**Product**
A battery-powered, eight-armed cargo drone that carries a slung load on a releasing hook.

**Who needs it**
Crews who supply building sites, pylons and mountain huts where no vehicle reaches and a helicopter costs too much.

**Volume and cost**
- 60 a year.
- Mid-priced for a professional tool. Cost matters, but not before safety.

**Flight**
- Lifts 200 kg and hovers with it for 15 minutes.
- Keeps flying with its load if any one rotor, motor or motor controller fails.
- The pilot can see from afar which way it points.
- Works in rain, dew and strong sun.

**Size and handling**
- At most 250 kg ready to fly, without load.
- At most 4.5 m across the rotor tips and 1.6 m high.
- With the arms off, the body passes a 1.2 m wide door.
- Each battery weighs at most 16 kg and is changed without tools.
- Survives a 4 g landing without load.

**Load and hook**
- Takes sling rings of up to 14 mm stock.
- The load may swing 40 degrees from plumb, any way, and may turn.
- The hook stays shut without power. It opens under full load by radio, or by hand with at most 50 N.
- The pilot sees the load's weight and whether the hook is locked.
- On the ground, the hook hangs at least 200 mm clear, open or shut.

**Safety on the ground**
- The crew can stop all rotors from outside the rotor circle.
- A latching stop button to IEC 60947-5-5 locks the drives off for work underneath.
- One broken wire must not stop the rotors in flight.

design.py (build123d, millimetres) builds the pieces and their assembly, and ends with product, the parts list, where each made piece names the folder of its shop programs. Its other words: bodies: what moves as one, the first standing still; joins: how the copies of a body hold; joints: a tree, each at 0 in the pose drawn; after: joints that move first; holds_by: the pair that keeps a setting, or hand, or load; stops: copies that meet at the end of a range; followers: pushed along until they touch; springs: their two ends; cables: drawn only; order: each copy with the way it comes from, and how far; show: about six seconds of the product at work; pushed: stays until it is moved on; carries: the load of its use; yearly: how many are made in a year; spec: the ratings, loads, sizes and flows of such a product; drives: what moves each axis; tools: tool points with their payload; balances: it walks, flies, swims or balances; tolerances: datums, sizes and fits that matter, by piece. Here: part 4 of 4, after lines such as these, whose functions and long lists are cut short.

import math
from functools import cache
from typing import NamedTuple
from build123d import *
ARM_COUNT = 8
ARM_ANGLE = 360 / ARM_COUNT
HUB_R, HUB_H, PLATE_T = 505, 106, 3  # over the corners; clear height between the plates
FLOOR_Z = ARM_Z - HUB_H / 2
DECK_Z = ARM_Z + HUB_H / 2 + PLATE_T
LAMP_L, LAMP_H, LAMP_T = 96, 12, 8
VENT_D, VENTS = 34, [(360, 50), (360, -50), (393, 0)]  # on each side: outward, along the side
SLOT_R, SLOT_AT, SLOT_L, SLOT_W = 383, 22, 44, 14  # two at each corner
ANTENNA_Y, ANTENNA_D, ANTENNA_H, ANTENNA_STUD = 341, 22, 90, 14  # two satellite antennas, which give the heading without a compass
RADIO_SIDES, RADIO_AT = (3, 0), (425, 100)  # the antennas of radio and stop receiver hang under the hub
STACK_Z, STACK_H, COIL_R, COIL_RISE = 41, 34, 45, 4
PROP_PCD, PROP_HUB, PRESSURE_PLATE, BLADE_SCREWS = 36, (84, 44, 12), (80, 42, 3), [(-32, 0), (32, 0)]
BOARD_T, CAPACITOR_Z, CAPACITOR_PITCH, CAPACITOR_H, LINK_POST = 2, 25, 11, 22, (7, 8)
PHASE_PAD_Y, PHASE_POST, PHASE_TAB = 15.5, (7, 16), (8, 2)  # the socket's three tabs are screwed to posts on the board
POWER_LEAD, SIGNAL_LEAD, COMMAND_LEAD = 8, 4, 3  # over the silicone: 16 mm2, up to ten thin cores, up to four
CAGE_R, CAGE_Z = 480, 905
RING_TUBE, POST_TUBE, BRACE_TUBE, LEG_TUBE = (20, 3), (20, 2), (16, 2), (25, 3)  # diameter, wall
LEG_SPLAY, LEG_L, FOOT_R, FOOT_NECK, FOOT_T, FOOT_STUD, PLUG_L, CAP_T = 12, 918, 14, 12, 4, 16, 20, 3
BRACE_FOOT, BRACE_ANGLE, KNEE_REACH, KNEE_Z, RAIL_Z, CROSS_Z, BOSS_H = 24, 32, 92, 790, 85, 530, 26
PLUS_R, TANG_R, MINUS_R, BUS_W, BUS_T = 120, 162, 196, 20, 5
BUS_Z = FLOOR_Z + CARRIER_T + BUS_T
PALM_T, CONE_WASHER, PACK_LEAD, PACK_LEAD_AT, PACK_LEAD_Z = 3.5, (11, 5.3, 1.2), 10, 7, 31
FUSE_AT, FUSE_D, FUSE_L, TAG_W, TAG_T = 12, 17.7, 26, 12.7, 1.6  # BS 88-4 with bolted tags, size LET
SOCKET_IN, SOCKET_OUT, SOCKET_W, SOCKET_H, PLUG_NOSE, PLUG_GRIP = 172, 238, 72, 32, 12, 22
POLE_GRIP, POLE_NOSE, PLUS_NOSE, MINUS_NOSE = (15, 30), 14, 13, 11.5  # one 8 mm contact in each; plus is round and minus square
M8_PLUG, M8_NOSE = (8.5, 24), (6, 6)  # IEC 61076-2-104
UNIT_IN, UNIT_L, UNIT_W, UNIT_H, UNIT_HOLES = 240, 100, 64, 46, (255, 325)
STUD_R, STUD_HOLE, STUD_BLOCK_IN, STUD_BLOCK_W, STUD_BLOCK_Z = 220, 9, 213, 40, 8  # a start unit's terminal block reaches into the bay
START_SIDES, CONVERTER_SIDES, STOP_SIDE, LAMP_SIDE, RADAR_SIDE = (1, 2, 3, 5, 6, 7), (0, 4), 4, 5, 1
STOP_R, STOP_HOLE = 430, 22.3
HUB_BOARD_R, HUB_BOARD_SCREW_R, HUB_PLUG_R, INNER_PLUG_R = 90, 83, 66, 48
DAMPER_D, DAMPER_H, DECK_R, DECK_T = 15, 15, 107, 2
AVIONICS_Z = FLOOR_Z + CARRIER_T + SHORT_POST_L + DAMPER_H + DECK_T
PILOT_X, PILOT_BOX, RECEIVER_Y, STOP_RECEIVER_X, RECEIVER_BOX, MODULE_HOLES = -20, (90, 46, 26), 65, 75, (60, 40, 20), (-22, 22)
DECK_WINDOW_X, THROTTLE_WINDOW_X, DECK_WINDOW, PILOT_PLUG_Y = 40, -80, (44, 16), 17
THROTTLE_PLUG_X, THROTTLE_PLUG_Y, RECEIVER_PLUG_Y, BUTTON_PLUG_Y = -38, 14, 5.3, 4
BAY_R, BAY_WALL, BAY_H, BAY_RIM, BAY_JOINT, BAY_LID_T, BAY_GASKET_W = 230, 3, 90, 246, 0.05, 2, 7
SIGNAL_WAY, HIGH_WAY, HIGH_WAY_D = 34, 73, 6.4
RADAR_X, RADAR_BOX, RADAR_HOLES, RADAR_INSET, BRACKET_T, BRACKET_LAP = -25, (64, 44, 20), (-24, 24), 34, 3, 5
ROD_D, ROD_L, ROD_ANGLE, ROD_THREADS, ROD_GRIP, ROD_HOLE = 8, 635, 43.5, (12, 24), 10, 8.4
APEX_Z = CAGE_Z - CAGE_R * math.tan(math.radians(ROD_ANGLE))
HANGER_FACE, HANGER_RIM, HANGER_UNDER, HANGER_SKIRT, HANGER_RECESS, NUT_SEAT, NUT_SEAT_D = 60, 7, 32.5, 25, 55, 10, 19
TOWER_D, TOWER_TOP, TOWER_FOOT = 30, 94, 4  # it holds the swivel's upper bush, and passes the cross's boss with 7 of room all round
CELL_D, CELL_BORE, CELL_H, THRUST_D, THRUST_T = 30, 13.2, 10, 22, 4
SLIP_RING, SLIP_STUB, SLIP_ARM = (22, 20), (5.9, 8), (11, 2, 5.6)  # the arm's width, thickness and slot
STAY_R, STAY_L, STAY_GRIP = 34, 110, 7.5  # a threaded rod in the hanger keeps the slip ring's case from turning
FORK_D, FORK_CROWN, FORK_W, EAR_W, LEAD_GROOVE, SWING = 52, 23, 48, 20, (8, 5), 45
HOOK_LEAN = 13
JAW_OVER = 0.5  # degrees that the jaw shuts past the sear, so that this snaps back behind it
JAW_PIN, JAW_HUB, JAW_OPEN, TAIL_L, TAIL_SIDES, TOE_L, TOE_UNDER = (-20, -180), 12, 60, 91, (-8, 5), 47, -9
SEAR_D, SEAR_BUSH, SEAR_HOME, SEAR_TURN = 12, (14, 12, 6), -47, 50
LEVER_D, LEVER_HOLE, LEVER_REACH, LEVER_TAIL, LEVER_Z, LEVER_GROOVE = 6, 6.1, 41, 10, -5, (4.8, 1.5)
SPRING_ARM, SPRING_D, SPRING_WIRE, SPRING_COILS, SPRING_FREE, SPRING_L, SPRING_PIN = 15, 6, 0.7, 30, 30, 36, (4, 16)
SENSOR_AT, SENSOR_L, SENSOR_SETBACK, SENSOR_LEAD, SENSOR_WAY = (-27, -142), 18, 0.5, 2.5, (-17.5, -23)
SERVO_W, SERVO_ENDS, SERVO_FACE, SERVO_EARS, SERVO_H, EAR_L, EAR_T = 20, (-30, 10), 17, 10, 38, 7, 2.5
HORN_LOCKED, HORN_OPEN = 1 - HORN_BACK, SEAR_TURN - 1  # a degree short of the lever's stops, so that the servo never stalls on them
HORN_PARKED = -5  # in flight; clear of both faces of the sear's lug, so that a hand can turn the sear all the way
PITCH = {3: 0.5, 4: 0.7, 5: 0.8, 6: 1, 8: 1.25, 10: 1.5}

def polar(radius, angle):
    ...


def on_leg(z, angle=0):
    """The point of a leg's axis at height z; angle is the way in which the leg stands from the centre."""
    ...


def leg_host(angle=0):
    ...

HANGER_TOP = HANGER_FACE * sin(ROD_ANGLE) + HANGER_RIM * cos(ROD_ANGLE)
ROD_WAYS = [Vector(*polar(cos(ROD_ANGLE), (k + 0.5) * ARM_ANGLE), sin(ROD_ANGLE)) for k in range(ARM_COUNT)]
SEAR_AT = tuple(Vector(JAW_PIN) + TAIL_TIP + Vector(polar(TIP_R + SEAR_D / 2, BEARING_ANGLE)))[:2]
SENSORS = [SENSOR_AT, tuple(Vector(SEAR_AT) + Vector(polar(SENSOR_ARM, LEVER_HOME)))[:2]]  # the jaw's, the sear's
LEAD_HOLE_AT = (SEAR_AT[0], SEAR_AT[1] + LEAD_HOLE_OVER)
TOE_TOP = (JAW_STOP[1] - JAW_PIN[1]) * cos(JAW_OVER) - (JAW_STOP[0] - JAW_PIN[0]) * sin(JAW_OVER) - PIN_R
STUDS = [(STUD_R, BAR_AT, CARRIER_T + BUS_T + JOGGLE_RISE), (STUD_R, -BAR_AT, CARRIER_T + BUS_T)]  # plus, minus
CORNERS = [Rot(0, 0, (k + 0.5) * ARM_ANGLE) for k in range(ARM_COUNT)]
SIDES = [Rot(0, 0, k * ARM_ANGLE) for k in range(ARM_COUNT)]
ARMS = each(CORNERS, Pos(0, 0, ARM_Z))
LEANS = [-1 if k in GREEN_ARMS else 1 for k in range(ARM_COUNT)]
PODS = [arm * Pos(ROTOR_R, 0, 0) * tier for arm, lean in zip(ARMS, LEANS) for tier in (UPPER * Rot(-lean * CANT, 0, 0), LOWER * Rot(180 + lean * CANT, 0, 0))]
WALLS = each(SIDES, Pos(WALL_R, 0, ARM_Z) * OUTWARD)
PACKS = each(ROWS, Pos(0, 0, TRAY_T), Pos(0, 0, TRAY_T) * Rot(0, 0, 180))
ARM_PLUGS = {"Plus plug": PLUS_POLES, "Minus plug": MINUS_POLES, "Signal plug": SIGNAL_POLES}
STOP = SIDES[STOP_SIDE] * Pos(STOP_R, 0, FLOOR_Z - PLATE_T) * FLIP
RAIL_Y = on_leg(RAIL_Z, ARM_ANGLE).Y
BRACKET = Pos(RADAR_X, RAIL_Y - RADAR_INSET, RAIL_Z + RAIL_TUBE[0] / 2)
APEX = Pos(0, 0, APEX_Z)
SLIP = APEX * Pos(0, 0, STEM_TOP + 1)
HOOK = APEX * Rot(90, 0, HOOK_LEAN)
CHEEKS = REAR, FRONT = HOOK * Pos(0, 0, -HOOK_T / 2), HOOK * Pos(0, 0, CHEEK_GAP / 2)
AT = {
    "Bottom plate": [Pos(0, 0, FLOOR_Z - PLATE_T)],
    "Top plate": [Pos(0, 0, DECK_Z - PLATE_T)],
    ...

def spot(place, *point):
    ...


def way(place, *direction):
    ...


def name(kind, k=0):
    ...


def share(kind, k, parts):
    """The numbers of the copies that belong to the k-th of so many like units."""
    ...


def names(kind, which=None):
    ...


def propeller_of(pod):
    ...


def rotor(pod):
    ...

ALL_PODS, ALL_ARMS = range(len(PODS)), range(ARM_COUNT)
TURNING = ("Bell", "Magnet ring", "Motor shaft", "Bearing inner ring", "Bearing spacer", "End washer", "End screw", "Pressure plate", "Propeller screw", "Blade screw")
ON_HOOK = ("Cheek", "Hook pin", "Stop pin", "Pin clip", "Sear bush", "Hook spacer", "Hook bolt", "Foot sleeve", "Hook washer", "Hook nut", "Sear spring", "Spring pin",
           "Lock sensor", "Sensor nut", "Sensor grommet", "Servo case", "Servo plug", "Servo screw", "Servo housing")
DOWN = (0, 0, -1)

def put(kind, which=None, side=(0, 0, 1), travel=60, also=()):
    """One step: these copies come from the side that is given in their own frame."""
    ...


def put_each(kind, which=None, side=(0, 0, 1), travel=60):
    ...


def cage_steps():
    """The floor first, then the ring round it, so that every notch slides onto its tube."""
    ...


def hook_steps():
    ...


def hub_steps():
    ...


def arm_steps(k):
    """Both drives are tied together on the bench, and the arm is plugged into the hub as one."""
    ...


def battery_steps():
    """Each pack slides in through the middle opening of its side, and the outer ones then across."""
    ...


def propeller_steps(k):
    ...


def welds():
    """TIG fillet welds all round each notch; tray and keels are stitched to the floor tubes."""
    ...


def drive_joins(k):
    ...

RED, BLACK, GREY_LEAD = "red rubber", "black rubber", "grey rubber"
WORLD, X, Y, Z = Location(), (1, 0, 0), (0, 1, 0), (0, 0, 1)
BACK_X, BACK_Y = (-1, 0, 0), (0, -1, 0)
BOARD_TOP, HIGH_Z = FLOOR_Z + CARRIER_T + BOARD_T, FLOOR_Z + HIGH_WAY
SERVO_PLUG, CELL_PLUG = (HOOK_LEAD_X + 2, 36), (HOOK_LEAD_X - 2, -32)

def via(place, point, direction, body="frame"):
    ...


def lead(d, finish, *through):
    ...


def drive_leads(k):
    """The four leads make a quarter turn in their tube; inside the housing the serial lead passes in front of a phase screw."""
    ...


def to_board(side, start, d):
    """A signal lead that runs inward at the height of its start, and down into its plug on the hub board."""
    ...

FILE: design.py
def supply_leads():
    leads, high = [], FLOOR_Z + PACK_LEAD_Z
    for side, pack in zip(START_SIDES, (3, 5, 1, 0, 4, 2)):
        for d, finish, along in ((PACK_LEAD, RED, PACK_LEAD_AT), (PACK_LEAD, BLACK, -PACK_LEAD_AT), (3, GREY_LEAD, 0)):
            leads.append(lead(d, finish, via(SIDES[side], (UNIT_IN + UNIT_L, along, high), X), via(SIDES[side], (VENTS[2][0] - 33, along, high), X),
                              via(SIDES[side], (VENTS[2][0], along, high - 33), DOWN), via(SIDES[side], (VENTS[2][0] - 33, along, high - 66), BACK_X),
                              via(AT["Battery plug"][pack], (along, 0, PLUG_GRIP), DOWN)))
    for side in CONVERTER_SIDES:
        for finish, out in ((RED, UNIT_HOLES[1] + 2), (BLACK, UNIT_HOLES[1] - 2)):
            leads.append(lead(3, finish, via(SIDES[side + 1], (out, -UNIT_W / 2, FLOOR_Z + 8), BACK_Y), via(SIDES[side], (out, UNIT_W / 2, FLOOR_Z + 8), BACK_Y)))
    leads += [to_board(side, (UNIT_IN, -3, FLOOR_Z + SIGNAL_WAY), 5) for side in SIDES]
    return leads + [to_board(corner, (SOCKET_IN, 0, BUS_Z + 17), SIGNAL_LEAD) for corner in CORNERS]


def out_of_bay(side, along=0):
    """Through the high way in the bay's wall, and on over the unit that stands outside it."""
    return [via(SIDES[side], (out, along, HIGH_Z), X) for out in (BAY_R - 15, UNIT_IN + UNIT_L / 2 + 10)]


def from_board(side, along=0, plug=None):
    """From an inner plug of the hub board, under the avionics tray and out of the bay."""
    rise = 32
    return [via(SIDES[side], (INNER_PLUG_R, plug or along, BOARD_TOP), Z), *[via(SIDES[side], (out, along, BOARD_TOP + rise), X) for out in (INNER_PLUG_R + rise, DECK_R + 10)], *out_of_bay(side, along)]


def at(point, direction, body="frame"):
    return via(WORLD, point, Vector(direction).normalized(), body)


def avionics_leads():
    pilot_end, (long, wide, _), stud = PILOT_X + PILOT_BOX[0] / 2, RECEIVER_BOX, DECK_Z - ANTENNA_STUD
    down = lambda y: [at((DECK_WINDOW_X, y, AVIONICS_Z - DECK_T), DOWN), at((DECK_WINDOW_X, y, BOARD_TOP), DOWN)]
    to_mast = lambda side: [*out_of_bay(side), via(SIDES[side], (ANTENNA_Y - 20, 0, HIGH_Z), X), via(SIDES[side], (ANTENNA_Y, 0, stud), Z)]
    out, along = RADIO_AT
    to_whip = lambda side: [*out_of_bay(side), via(SIDES[side], (out - 30, along, HIGH_Z), X), via(SIDES[side], (out, along, HIGH_Z - 30), DOWN),
                            via(SIDES[side], (out, along, FLOOR_Z - PLATE_T + ANTENNA_STUD), DOWN)]
    return [
        *[lead(SIGNAL_LEAD, GREY_LEAD, at((pilot_end, y, HIGH_Z), X), *down(y)) for y in (-PILOT_PLUG_Y, PILOT_PLUG_Y)],
        *[lead(COMMAND_LEAD, GREY_LEAD, at((STOP_RECEIVER_X - wide / 2, y, HIGH_Z), BACK_X), *down(y)) for y in (-RECEIVER_PLUG_Y, RECEIVER_PLUG_Y)],
        *[lead(SIGNAL_LEAD, GREY_LEAD, at((pilot_end - PILOT_BOX[0], y, HIGH_Z), BACK_X), at((THROTTLE_WINDOW_X, y, AVIONICS_Z - DECK_T), DOWN),
               at(((THROTTLE_WINDOW_X + THROTTLE_PLUG_X) / 2, y, BOARD_TOP + 20), X), at((THROTTLE_PLUG_X, y, BOARD_TOP), DOWN)) for y in (-THROTTLE_PLUG_Y, THROTTLE_PLUG_Y)],
        *[lead(SIGNAL_LEAD, GREY_LEAD, at((-10, side * PILOT_BOX[1] / 2, HIGH_Z), (0, side, 0)), at((-10, side * (RECEIVER_Y - wide / 2), HIGH_Z), (0, side, 0))) for side in (-1, 1)],
        lead(3, BLACK, at((0, -RECEIVER_Y - wide / 2, HIGH_Z), BACK_Y), *to_mast(6)),
        lead(3, BLACK, at((long / 2, -RECEIVER_Y, HIGH_Z), X), at((130, 0, HIGH_Z + 8), Y), at((70, 125, HIGH_Z + 4), (-1, 1, 0)), *to_mast(2)),
        lead(3, BLACK, at((-long / 2, RECEIVER_Y, HIGH_Z), BACK_X), *to_whip(RADIO_SIDES[0])),
        lead(3, BLACK, at((STOP_RECEIVER_X + wide / 2, 0, HIGH_Z), X), *to_whip(RADIO_SIDES[1])),
        *[lead(COMMAND_LEAD, GREY_LEAD, *from_board(STOP_SIDE, side * 1.6, side * BUTTON_PLUG_Y), via(SIDES[STOP_SIDE], (STOP_R - 40, side * BUTTON_PLUG_Y, HIGH_Z), X),
               via(STOP, (0, -side * BUTTON_PLUG_Y, -30), Z)) for side in (-1, 1)],
    ]


def lamp_leads():
    leads = []
    for finish, core in ((RED, 1), (BLACK, -1)):
        lamp_in, lamp_out = ((side * LAMP_L / 2, core, -LAMP_T) for side in (-1, 1))
        leads.append(lead(1.6, finish, *from_board(LAMP_SIDE, core), via(SIDES[LAMP_SIDE], (UNIT_IN + UNIT_L, core, HIGH_Z), X), via(WALLS[LAMP_SIDE], lamp_out, Z)))
        for k in range(LAMP_SIDE, LAMP_SIDE - ARM_COUNT + 1, -1):
            leads.append(lead(1.6, finish, via(WALLS[k], lamp_in, DOWN), via(ARMS[k - 1], (SLOT_R + 20, 0, core), BACK_Y), via(WALLS[k - 1], lamp_out, Z)))
    return leads


def radar_lead():
    """It shares a pack's grommet, and is tied along a leg and the rear rail."""
    side, out, angle = SIDES[RADAR_SIDE], VENTS[2][0] + 9, RADAR_SIDE * ARM_ANGLE
    leg = [at(on_leg(z, angle) + Vector(polar(LEG_TUBE[0] / 2 + 4, turn)), -leg_host(angle)[1]) for z, turn in ((CAGE_Z + 25, angle), (KNEE_Z - 60, angle), (RAIL_Z + 70, 90))]
    rail = [at((x, RAIL_Y - 8, RAIL_Z + 9), BACK_X) for x in (RAIL_Y - 110, 100)]
    return lead(SIGNAL_LEAD, BLACK, *from_board(RADAR_SIDE), via(side, (out - 30, 0, HIGH_Z), X), *[via(side, (out, 0, z), DOWN) for z in (HIGH_Z - 30, FLOOR_Z - 20)],
                *leg, at((RAIL_Y - 50, RAIL_Y + 6, RAIL_Z + 20), (-4, -1, -1)), *rail, via(BRACKET, (RADAR_BOX[0] / 2, 0, -RADAR_BOX[2] / 2), BACK_X))


def hook_leads():
    arch, cell, bend = BOARD_TOP + 19, APEX_Z + TOWER_TOP + CELL_H / 2, 10
    sensor_x, sensor_z = SENSOR_WAY
    servo_end, servo_top = (SEAR_AT[1] + end for end in SERVO_ENDS)
    across, rise = (Vector(LEAD_HOLE_AT) - Vector(SENSORS[1])).normalized(), 8  # the sear's sensor's lead arches between the cheeks
    tail = LEVER_Z + LEVER_D / 2 + SENSOR_SETBACK + SENSOR_L
    return [
        lead(3, BLACK, at((*SERVO_PLUG, BOARD_TOP), Z), at((SERVO_PLUG[0], SERVO_PLUG[1] / 2, arch), BACK_Y), at((SERVO_PLUG[0], 0, BOARD_TOP), DOWN),
             at((SERVO_PLUG[0], 0, CAGE_Z - 60), DOWN), via(SLIP, (0, 0, SLIP_RING[1]), DOWN)),
        lead(3, BLACK, via(SLIP, (0, 0, -SLIP_STUB[1]), DOWN, "swivel"), via(APEX, (0, 0, FORK_CROWN + bend), DOWN, "swivel"), via(APEX, (0, bend, FORK_CROWN), Y, "swivel"),
             via(APEX, (0, 50, FORK_CROWN - 5), (0, 0.96, -0.28), "swivel"), via(APEX, (0, 82, -16), DOWN, "swivel"),  # this bow is the slack for the hook's swing
             via(AT["Servo plug"][0], (0, 0, M8_PLUG[1]), DOWN, "hook")),
        lead(SENSOR_LEAD, BLACK, via(AT["Lock sensor"][0], (0, 0, SENSOR_L), Z, "hook"), via(REAR, (sensor_x, servo_end - 9, sensor_z), Y, "hook"), via(REAR, (sensor_x, servo_end, sensor_z), Y, "hook")),
        lead(SENSOR_LEAD, BLACK, via(AT["Lock sensor"][1], (0, 0, SENSOR_L), Z, "hook"),
             *[via(REAR, Vector(*end, tail + rise) + across * reach, across, "hook") for end, reach in ((SENSORS[1], rise), (LEAD_HOLE_AT, -rise))],
             *[via(REAR, (*LEAD_HOLE_AT, z), DOWN, "hook") for z in (tail, -SERVO_EARS)], via(REAR, (SEAR_AT[0], servo_top, sensor_z), (0, -0.7, -0.7), "hook")),
        lead(3, BLACK, at((*CELL_PLUG, BOARD_TOP), Z), at((CELL_PLUG[0], CELL_PLUG[1] / 2, arch - 3), Y), at((CELL_PLUG[0], 0, BOARD_TOP), DOWN),
             at((CELL_PLUG[0], 0, CROSS_Z + 120), DOWN), at((-38, 0, cell + 14), DOWN), at((-24, 0, cell), X), at((-CELL_D / 2, 0, cell), X)),
    ]


def made(folder, material, finish, **more):
    return {"folder": folder, "material": material, "finish": finish, **more}


def bought(what, finish, material, grams, **more):
    return {"bought": what, "finish": finish, "material": material, "grams": grams, **more}


def standard(what, finish="blackened steel"):
    return {"bought": what, "finish": finish}


def thread(male, d, start, end, pitch=None):
    return {"male": male, "d": d, "pitch": pitch or PITCH[d], "from": list(start), "to": list(end)}


def tapped(d, places, deep):
    return [thread(False, d, (x, 0, 0), (x, 0, deep)) for x in places]


AL7075, AL6061, AL5052, STEEL = "aluminium 7075-T6", "aluminium 6061-T6", "aluminium 5052-H32", "stainless steel 304"
ANODISED, POWDER, CARBON, MOTOR_GREY = "#18181a anodised aluminium", "#0c0c0d powder paint", "#2c2c2e anodised aluminium", "#3e3e40 anodised aluminium"
ANTENNA_THREAD = [thread(True, 12, (0, 0, 0), (0, 0, -ANTENNA_STUD), 1.75)]
BLADE_THREADS = [thread(False, 5, (x, y, -PROP_HUB[2] / 2), (x, y, PROP_HUB[2] / 2)) for x, y in BLADE_SCREWS]
SPRUNG_SCREW = bought("screw M4 x 8 with captive spring washer", "stainless steel", STEEL, 2, threads=[thread(True, 4, (0, 0, 0), (0, 0, -7))])
MOTOR = "frameless outrunner motor 106 x 34, 24 slots, 28 poles, 89 V 6 kW, 9.5 kW peak, 55 rpm/V, with thermistor and 5 mm bullet plugs"
SERVO_UNIT = "sealed metal-gear servo 40 x 20 with horn, M8 socket and two sensor inputs in series, 12 V 15 W, 3.4 N m"
THRUST_BEARING, SLIP_UNIT = "stainless thrust ball bearing 53201 with seat U201, 12 x 30 x 13", "capsule slip ring, 4 ways, 30 V 2 A, with torque arm and rubber-sleeved stub"
# Loaded hover at 429 kg takes 3,350 rpm and 14.6 N m, which is 24 kPa in the air gap; 125 A give 21.5 N m, 4,050 rpm and 1.46 times that lift
RATED_TORQUE, PEAK_TORQUE, TOP_RPM, PAYLOAD = 16, 21.5, 4050, 200


def flying(turns, **more):
    """Seen from its propeller's side, each rotor of a grey arm turns clockwise, so upper and lower turn against each other."""
    return {**{rotor(k): -360 * turns * LEANS[k // 2] for k in ALL_PODS}, **more}


product = {
    "name": "Sixteen-rotor cargo drone",
    "yearly": 60,
    "pieces": {
        "Bottom plate": made("bottom_plate", AL7075, CARBON),
        "Top plate": made("top_plate", AL7075, CARBON),
        "Wall": made("wall", AL7075, ANODISED),
        "Lamp": bought("LED position lamp 12 V 1 W, self-adhesive", "white plastic", "PC", 20),
        "Root block": made("root_block", AL7075, ANODISED),
        "Block dowel": standard("ISO2338 8x16", "stainless steel"),
        "Key pin": standard("ISO2338 4x10", "stainless steel"),
        "Deck screw": standard("ISO7380 M6x16"),
        "Flange washer": standard("ISO7089 M6"),
        "Flange screw": standard("ISO4762 M6x25"),
        "Standoff": made("standoff", AL6061, ANODISED),
        "Standoff screw": standard("ISO7380 M5x12"),
        "Short post": made("short_post", AL6061, ANODISED),
        "Gasket": made("gasket", "foam", "black foam"),
        "Cover": made("cover", "ASA", "#0f0f10 plastic"),
        "Cover screw": standard("ISO7380 M5x12"),
        "Sealing washer": bought("bonded sealing washer 14 x 5.3, stainless with EPDM", "blackened steel", STEEL, 1),
        "Radio antenna": bought("radio antenna, M12 stud", "black plastic", "ASA", 40, threads=ANTENNA_THREAD),
        "Satellite antenna": bought("helix satellite antenna, M12 stud", "black plastic", "ASA", 45, threads=ANTENNA_THREAD),
        "Antenna nut": standard("ISO4035 M12"),
        "Arm tube": made("arm_tube", AL7075, "#444240 paint"),
        "Green arm tube": made("arm_tube", AL7075, "#22d416 paint"),
        "Root collar": made("root_collar", AL7075, ANODISED),
        "Collar screw": standard("ISO7380 M5x8"),
        "Lock washer": standard("ISO7089 M8"),
        "Lock bolt": standard("ISO4762 M8x140", "stainless steel"),
        "Lock nut": standard("ISO7040 M8"),
        "Lead bush": made("lead_bush", "rubber EPDM", "black rubber"),
        "Clamp half": made("clamp_half", AL6061, ANODISED),
        "Clamp screw": standard("ISO4762 M5x20"),
        "Motor mount": made("motor_mount", AL7075, ANODISED),
        "Pinch screw": standard("ISO4762 M5x25"),
        "Mount locating screw": standard("ISO7380 M4x6"),
        "Tie plate": made("tie_plate", AL7075, ANODISED),
        "Tie screw": standard("ISO4762 M4x12"),
        "Motor screw": standard("ISO4762 M5x14"),
        "Motor base": made("motor_base", AL7075, MOTOR_GREY),
        "Stator": bought(MOTOR, "copper", "electrical steel M270-35A", 1450),
        "Bearing outer ring": {"bought": "BEARING 6002"},
        "Bearing inner ring": {"bought": "BEARING 6002"},
        "Bearing spacer": made("bearing_spacer", STEEL, "stainless steel"),
        "Bell": made("bell", AL7075, MOTOR_GREY),
        "Magnet ring": bought(MOTOR, MOTOR_GREY, "mild steel S235", 450),
        "Motor shaft": made("motor_shaft", "stainless steel 420", "stainless steel"),
        "End washer": made("end_washer", STEEL, "stainless steel"),
        "End screw": standard("ISO7380 M6x12"),
        "Clockwise propeller": bought("carbon propeller 41 x 21 inch, clockwise", "#1b1b1b plastic", "carbon fibre", 360, threads=BLADE_THREADS),
        "Anticlockwise propeller": bought("carbon propeller 41 x 21 inch, anticlockwise", "#1b1b1b plastic", "carbon fibre", 360, threads=BLADE_THREADS),
        "Pressure plate": made("pressure_plate", AL7075, ANODISED),
        "Propeller screw": standard("ISO4762 M5x25", "stainless steel"),
        "Blade screw": standard("ISO4762 M5x12", "stainless steel"),
        "Controller housing": made("controller_housing", AL6061, ANODISED),
        "Gap filler": bought("insulating thermal gap filler 6 W/mK, dispensed", "blue rubber", "silicone", 3),
        "Lead seal": made("lead_seal", "rubber EPDM", "black rubber"),
        "Phase socket": bought("sealed panel socket for three 5 mm bullets, 150 V 130 A, with copper screw tabs, and a thermistor plug", "black plastic", "PA6-GF30 V0", 26),
        "Phase socket screw": standard("ISO7380 M3x8"),
        "Controller board": made("controller_board", "FR4", "green plastic"),
        "Controller board screw": standard("ISO7380 M3x6"),
        "Link post": bought("solder terminal 7 x 8, M4, 130 A", "brass", "brass C360", 2, threads=[thread(False, 4, (0, 0, LINK_POST[1]), (0, 0, 1))]),
        "Phase post": bought("surface-mount solder terminal 7 x 16, M4, 130 A", "brass", "brass C360", 4,
                             threads=[thread(False, 4, (0, 0, PHASE_POST[1]), (0, 0, PHASE_POST[1] / 2))]),
        "Phase screw": SPRUNG_SCREW,
        "Capacitor board": made("capacitor_board", "FR4", "green plastic"),
        "Link screw": SPRUNG_SCREW,
        "Housing screw": standard("ISO4762 M4x50"),
        "Node": made("node", AL6061, POWDER),
        "Cage post": made("cage_post", AL6061, POWDER),
        "Post flange": made("post_flange", AL6061, POWDER),
        "Ring side": made("ring_side", AL6061, POWDER),
        "Ring left": made("ring_left", AL6061, POWDER),
        "Ring right": made("ring_right", AL6061, POWDER),
        "Cross tube": made("cross_tube", AL6061, POWDER),
        "Keel": made("keel", AL6061, POWDER),
        "Floor link": made("floor_link", AL6061, POWDER),
        "Brace": made("brace", AL6061, POWDER),
        "Knee": made("knee", AL6061, POWDER),
        "Leg": made("leg", AL6061, POWDER),
        "Rail": made("rail", AL6061, POWDER),
        "Spoke": made("spoke", AL6061, POWDER),
        "Cross boss": made("cross_boss", AL6061, POWDER),
        "Radar bracket": made("radar_bracket", AL6061, POWDER),
        "Foot": made("foot", "PA6", "black plastic"),
        "Foot buffer": bought("domed rubber buffer 28 x 22, M8", "black rubber", "rubber NR", 28, threads=[thread(True, 8, (0, 0, -FOOT_T), (0, 0, FOOT_STUD - FOOT_T))]),
        "Leg cap": made("leg_cap", "PA6", "black plastic"),
        "Battery tray": made("battery_tray", AL5052, POWDER),
        "Pack buffer": bought("rubber buffer 12 x 20, M4", "black rubber", "rubber NR", 4, threads=tapped(4, [0], 7)),
        "Buffer screw": standard("ISO7380 M4x8"),
        "Battery": bought("lithium battery pack, 24 cells, 89 V 51 Ah, with handle, protection board, thermistor and CAN", "#14140c plastic", "PC-ABS V0", 16000),
        "Strap": bought("webbing strap 25 with cam buckle", "black fabric", "fabric", 60),
        "Battery plug": bought("keyed latching battery plug, 2 + 3 poles, 150 V 200 A, 350 A peak", "black plastic", "PA6-GF30 V0", 60),
        "Grommet": bought("grommet for a 34 hole", "black rubber", "rubber EPDM", 4),
        "Hook grommet": bought("grommet for a 12 hole in 3 mm sheet", "black rubber", "rubber EPDM", 1),
        "Tray grommet": bought("grommet for a 12 hole in 2 mm sheet", "black rubber", "rubber EPDM", 1),
        "Bus carrier": made("bus_carrier", "phenolic laminate", "#6b4a2b plastic"),
        "Carrier screw": standard("ISO7380 M5x25"),
        "Plus ring": made("plus_ring", "copper", "copper"),
        "Minus ring": made("minus_ring", "copper", "copper"),
        "Ring screw": standard("ISO4762 M4x14"),

        "Arm socket": bought("twin busbar socket with fuse tangs, four 8 mm contacts, 150 V 150 A each, and two M8 signal sockets", "orange plastic", "PA6-GF30 V0", 190,
                             threads=[thread(False, 5, (TANG_R, y, 0), (TANG_R, y, -BUS_T)) for y in (-FUSE_AT, FUSE_AT)]),
        "Plus plug": bought("latching single-pole plug, 8 mm contact, 150 V 150 A, keyed round", "red plastic", "PA6-GF30 V0", 20),
        "Minus plug": bought("latching single-pole plug, 8 mm contact, 150 V 150 A, keyed square", "black plastic", "PA6-GF30 V0", 20),
        "Signal plug": bought("keyed sealed plug M8, 6 poles, 30 V 1.5 A", "black plastic", "TPU", 6),
        "Fuse": bought("fuse 125 A, 150 V DC, breaks 20 kA, BS 88-4 with bolted tags", "white plastic", "copper", 26),
        "Plus link": made("plus_link", "copper", "copper"),
        "Minus link": made("minus_link", "copper", "copper"),
        "Terminal washer": bought("conical spring washer DIN 6796, 5 mm", "stainless steel", "stainless spring steel 301", 1),
        "Terminal screw": standard("ISO4762 M5x10", "stainless steel"),
        "Start unit": bought("anti-spark power switch 150 V 200 A, 350 A peak, with M5 terminals, fuse, reverse protection, current sensor, isolated CAN, two isolated run inputs and a fused tap",
                             ANODISED, AL6061, 460, threads=[*tapped(4, UNIT_HOLES, 10), *(thread(False, 5, (x, y, z), (x, y, z - STUD_HOLE)) for x, y, z in STUDS)]),
        "Converter": bought("isolated converter 60 to 150 V in, 12 V 60 W out, with fuse", "aluminium", AL6061, 380, threads=tapped(4, UNIT_HOLES, 10)),
        "Unit screw": standard("ISO7380 M4x10"),
        "Bus wall": made("bus_wall", "PA12", "#1c1c16 plastic"),
        "Unit gasket": made("unit_gasket", "foam", "black foam"),
        "Bus gasket": made("bus_gasket", "foam", "black foam"),
        "Bus cover": made("bus_cover", AL5052, ANODISED),
        "Bus cover screw": standard("TAPPING 3.5x13"),
        "Bus wall screw": standard("TAPPING 3.5x13"),
        "Hub board": made("hub_board", "FR4", "green plastic"),
        "Hub board screw": standard("ISO7380 M3x8"),
        "Damper": bought("gel bobbin mount 15 x 15, M5, 3 N/mm", "black rubber", "silicone", 8, threads=[thread(True, 5, (0, 0, 0), (0, 0, -8)), thread(False, 5, (0, 0, DAMPER_H), (0, 0, DAMPER_H - 7.5))]),
        "Avionics tray": made("avionics_tray", AL5052, ANODISED),
        "Damper screw": standard("ISO7380 M5x8"),
        "Flight controller": bought("flight controller 5 V 3 W with two supply inputs, CAN, a serial port, sixteen pulse outputs, three inertial units and barometer", "orange plastic", "PC-ABS", 110, threads=tapped(3, MODULE_HOLES, 9)),
        "Satellite receiver": bought("RTK receiver with heading from two antennas, 5 V 1 W", "aluminium", AL6061, 60, threads=tapped(3, MODULE_HOLES, 9)),
        "Radio": bought("radio link, 5 V 2 W", "black plastic", "PC-ABS", 55, threads=tapped(3, MODULE_HOLES, 9)),
        "Stop receiver": bought("two-channel radio stop receiver, 5 V 0.5 W a channel, each with its own supply input and a relay that it holds closed", "yellow plastic", "PC-ABS", 55, threads=tapped(3, MODULE_HOLES, 9)),
        "Module screw": standard("ISO7380 M3x8"),
        "Radar": bought("radar altimeter 12 V 1.5 W", "black plastic", "ASA", 90, threads=tapped(4, RADAR_HOLES, 9)),
        "Radar screw": standard("ISO7380 M4x10"),
        "Stop button": bought("latching stop switch 22 with key release, two positively opening contacts (IEC 60947-5-5), 24 V 3 A", "red plastic", "PA6 V0", 45, threads=[thread(True, 22, (0, 0, 0), (0, 0, -14), 1.5)]),
        "Stop button nut": bought("panel nut M22 x 1.5", "black plastic", "PA6", 3, threads=[thread(False, 22, (0, 0, 0), (0, 0, 6), 1.5)]),
        "Hanger rod": made("hanger_rod", "steel C45", "blackened steel",
                           threads=[thread(True, ROD_D, (0, 0, 0), (0, 0, ROD_THREADS[0])), thread(True, ROD_D, (0, 0, ROD_L - ROD_THREADS[1]), (0, 0, ROD_L))]),
        "Rod nut": standard("ISO7040 M8"),
        "Hanger": made("hanger", AL7075, ANODISED, threads=[*(thread(False, ROD_D, way * HANGER_FACE, way * (HANGER_FACE - ROD_GRIP - 2)) for way in ROD_WAYS),
                                                           thread(False, 5, (0, STAY_R, HANGER_TOP), (0, STAY_R, HANGER_TOP - STAY_GRIP - 2))]),
        "Swivel bush": bought("PTFE-lined plain bush 16 x 18 x 12", "bronze", "phosphor bronze", 5),
        "Load cell": bought("ring load cell 10 kN, 30 x 10", "stainless steel", "stainless steel 420", 44),
        "Thrust bearing seat": bought(THRUST_BEARING, "stainless steel", "stainless steel 420", 33),
        "Thrust bearing race": bought(THRUST_BEARING, "stainless steel", "stainless steel 420", 11),
        "Thrust washer": made("thrust_washer", "phosphor bronze", "bronze"),
        "Swivel nut": standard("ISO7040 M10"),
        "Slip ring case": bought(SLIP_UNIT, "black plastic", "PC-ABS", 16),
        "Slip ring rotor": bought(SLIP_UNIT, "black plastic", "PC-ABS", 2),
        "Slip ring sleeve": bought(SLIP_UNIT, "black rubber", "rubber EPDM", 0.2),
        "Stay": standard("ROD M5x110", "stainless steel"),
        "Stay nut": standard("ISO7040 M5", "stainless steel"),
        "Swivel": made("swivel", "stainless steel 420", "stainless steel"),
        "Cross link": made("cross_link", "stainless steel 420", "stainless steel"),
        "Cross pin": made("cross_pin", "stainless steel 420", "stainless steel"),
        "Hook pin": made("hook_pin", "stainless steel 420", "stainless steel"),
        "Stop pin": made("stop_pin", "stainless steel 420", "stainless steel"),
        "Pin clip": standard("DIN6799 8"),
        "Cheek": made("cheek", AL7075, CARBON),
        "Sear bush": bought("PTFE-lined plain bush 12 x 14 x 6", "bronze", "phosphor bronze", 2),
        "Hook spacer": made("hook_spacer", STEEL, "stainless steel"),
        "Hook bolt": standard("ISO7380 M5x45"),
        "Foot sleeve": made("foot_sleeve", STEEL, "stainless steel"),
        "Hook washer": standard("ISO7089 M5"),
        "Hook nut": standard("ISO7040 M5"),
        "Jaw": made("jaw", "stainless steel 420", "stainless steel"),
        "Sear": made("sear", "stainless steel 420", "stainless steel"),
        "Sear clip": standard("DIN6799 9"),
        "Release lever": made("release_lever", STEEL, "stainless steel"),
        "Sear spring": made("sear_spring", STEEL, "stainless steel"),
        "Spring pin": standard("ISO2338 4x16", "stainless steel"),
        "Lock sensor": bought("inductive sensor M5 x 0.5, 12 V 0.1 W, range 1.5 mm", "stainless steel", STEEL, 3, threads=[thread(True, 5, (0, 0, 0), (0, 0, SENSOR_L), 0.5)]),
        "Sensor nut": standard("ISO4035 M5x0.5", "stainless steel"),
        "Sensor grommet": bought("grommet for a 5 hole in 6 mm plate", "black rubber", "rubber EPDM", 0.2),
        "Servo case": bought(SERVO_UNIT, "black plastic", AL6061, 68),
        "Servo output": bought(SERVO_UNIT, "steel", "steel C45", 3),
        "Servo plug": bought("keyed sealed field-wired plug M8, 4 poles, 30 V 4 A", "black plastic", "TPU", 6),
        "Servo screw": standard("TAPPING 2.9x9.5"),
        "Servo housing": made("servo_housing", "PA12", "#1c1c16 plastic"),
    },
    "bodies": {
        "frame": ["Bottom plate-1"],
        **{rotor(k): [propeller_of(k), *(copy for kind in TURNING for copy in names(kind, share(kind, k, len(PODS))))] for k in ALL_PODS},
        "swivel": ["Swivel-1", "Thrust washer-1", "Thrust bearing race-1", "Swivel nut-1", "Slip ring rotor-1", "Slip ring sleeve-1"],
        "link": ["Cross link-1", "Cross pin-1"],
        "hook": [copy for kind in ON_HOOK for copy in names(kind)],
        "horn": ["Servo output-1"],
        "sear": ["Sear-1", "Sear clip-1", "Release lever-1"],
        "jaw": ["Jaw-1"],
    },
    "joins": [
        *welds(),
        *[join for k in ALL_PODS for join in drive_joins(k)],
        *[[name(plug, k), name("Leg", k), "glue"] for plug in ("Foot", "Leg cap") for k in range(4)],
        *[[name("Lamp", k), name("Wall", k), "glue"] for k in ALL_ARMS],
        *[[name("Block dowel", k), name("Root block", k // 4), "press"] for k in range(len(AT["Block dowel"]))],
        *[[wall, other, "glue"] for wall in names("Bus wall") for other in ("Bottom plate-1", "Bus gasket-1")],
        *[[name("Unit gasket", k), name("Bus wall", k - n), "glue"] for k in ALL_ARMS for n in (0, 1)],
        ["Gasket-1", "Top plate-1", "glue"],
        *[[grommet, "Bottom plate-1", "snap"] for grommet in (*names("Grommet"), "Hook grommet-1")],
        ["Tray grommet-1", "Battery tray-1", "snap"],
        *[[strap, "Battery tray-1", "tie"] for strap in names("Strap")],  # sewn loops
        *[[name("Battery", k), name("Strap", k // 2), "tie"] for k in range(len(PACKS))],  # drawn tight by the cam buckle
        *[[name("Battery plug", k), name("Battery", k), "press"] for k in range(len(PACKS))],  # it is pushed in and latches
        *[[clip, pin, "snap"] for clip, pin in zip(names("Pin clip"), [*names("Hook pin"), "Stop pin-1"])],
        *[[name("Sear bush", k), name("Cheek", k), "press"] for k in range(len(CHEEKS))],
        *[[bush, "Hanger-1", "press"] for bush in names("Swivel bush")],
        ["Sear clip-1", "Sear-1", "snap"], ["Spring pin-1", "Cheek-1", "press"], ["Cross pin-1", "Cross link-1", "glue"], ["Release lever-1", "Sear-1", "glue"],
        ["Slip ring sleeve-1", "Swivel-1", "press"], ["Sensor grommet-1", "Cheek-1", "snap"],
        ["Servo plug-1", "Servo case-1", "press"],  # it is pushed in and latches
    ],
    "joints": [
        *[{"name": rotor(k), "type": "hinge", "on": "frame", "moves": rotor(k), "at": spot(PODS[k], 0, 0, STACK_Z), "axis": way(PODS[k], *Z)} for k in ALL_PODS],
        {"name": "swivel", "type": "hinge", "on": "frame", "moves": "swivel", "at": spot(APEX, 0, 0, HANGER_TOP), "axis": Z, "holds_by": "load"},
        {"name": "roll", "type": "hinge", "on": "swivel", "moves": "link", "at": spot(APEX, 0, 0, 0), "axis": X, "range": [-SWING, SWING], "holds_by": "load"},
        {"name": "pitch", "type": "hinge", "on": "link", "moves": "hook", "at": spot(APEX, 0, 0, 0), "axis": Y, "range": [HOOK_LEAN - SWING, HOOK_LEAN + SWING], "holds_by": "load"},
        {"name": "release", "type": "hinge", "on": "hook", "moves": "horn", "at": spot(HOOK, *SEAR_AT, 0), "axis": Y, "range": [HORN_LOCKED, HORN_OPEN]},
        {"name": "sear", "type": "hinge", "on": "hook", "moves": "sear", "at": spot(HOOK, *SEAR_AT, 0), "axis": Y, "range": [0, SEAR_TURN]},
        {"name": "jaw", "type": "hinge", "on": "hook", "moves": "jaw", "at": spot(HOOK, *JAW_PIN, 0), "axis": Y, "range": [-JAW_OVER, JAW_OPEN],
         "after": {"release": HORN_OPEN}, "holds_by": ["Sear-1", "Jaw-1"]},  # the load opens it; a hand pushes it shut on the next sling, and it latches
    ],
    "stops": [
        *[{"joint": "jaw", "at": angle, "between": ["Jaw-1", "Stop pin-1"]} for angle in (-JAW_OVER, JAW_OPEN)],
        *[{"joint": "sear", "at": angle, "between": ["Release lever-1", "Servo housing-1"]} for angle in (0, SEAR_TURN)],
    ],
    "followers": [{"joint": "sear", "between": ["Sear-1", "Servo output-1"], "pushed": True}],  # under a load it stays where the horn has put it, open or home
    "springs": [{"copy": "Sear spring-1", "from": ["sear", spot(AT["Sear spring"][0], 0, 0, 0)], "to": ["hook", spot(AT["Sear spring"][0], 0, 0, SPRING_L)]}],
    "drives": [
        *[{"joint": rotor(k), "by": [name("Stator", k), name("Magnet ring", k)], "rated": RATED_TORQUE, "peak": PEAK_TORQUE, "speed": 6 * TOP_RPM, "brake": False} for k in ALL_PODS],
        {"joint": "release", "by": ["Servo case-1", "Servo output-1"], "rated": 1.5, "peak": 3.4, "speed": 300, "brake": False},
    ],
    "tools": [{"on": "Jaw-1", "at": spot(HOOK, 0, JAW_PIN[1] + TOE_TOP, 0), "payload_kg": PAYLOAD}],
    "carries": [{"on": ["Jaw-1"], "newtons": round(9.81 * PAYLOAD)}],
    "balances": True,
    "cables": [*(one for k in ALL_PODS for one in drive_leads(k)), *supply_leads(), *avionics_leads(), *lamp_leads(), radar_lead(), *hook_leads()],
    "order": [
        {"group": "cage", "steps": cage_steps()}, {"put": ["@cage"]},
        put("Pack buffer"), put("Buffer screw"), put("Tray grommet"), put("Radar", travel=30), put("Radar screw"),
        *hook_steps(),
        *hub_steps(),
        *[step for k in ALL_ARMS for step in arm_steps(k)],
        put("Lock washer", range(16)), put("Lock bolt", travel=150), put("Lock washer", range(16, 32)), put("Lock nut"),
        *put_each("Clamp half", side=X), *put_each("Clamp screw"),
        *[{"put": names(plug, share(plug, k, ARM_COUNT)), "path": [way(CORNERS[k], POLE_NOSE + 12, 0, 0), [0, 0, 120]]} for k in ALL_ARMS for plug in ARM_PLUGS],
        put("Bus cover"), put("Bus cover screw"),
        put("Cover"), put("Sealing washer"), put("Cover screw", range(ARM_COUNT, 2 * ARM_COUNT)),
        *battery_steps(),
        *[step for k in ALL_PODS for step in propeller_steps(k)],
    ],
    "show": [
        {"move": flying(0.75, pitch=HOOK_LEAN, release=HORN_PARKED), "seconds": 1.2},
        {"move": flying(2.625, pitch=2 * HOOK_LEAN, roll=10, swivel=90), "seconds": 1.2, "steady": True},
        {"move": flying(4.375, pitch=HOOK_LEAN, roll=0, swivel=0), "seconds": 1.2, "steady": True},
        {"move": flying(5.25, release=HORN_OPEN), "seconds": 0.6, "steady": True},
        {"move": flying(6.125, jaw=JAW_OPEN), "seconds": 0.6, "steady": True},
        {"move": flying(8), "seconds": 1.2, "steady": True},
    ],
    # Plates and blocks are screwed up in the hub's jig, drilled and reamed for the dowels as one, numbered, and stay a set
    "tolerances": {"together": [[plate, "Root block"] for plate in ("Top plate", "Bottom plate")]},
    "spec": {"grams": 229000, "volts": 89, "watts": 88000, "run_hours": 0.25},  # 133 kg empty and 96 kg of packs
}
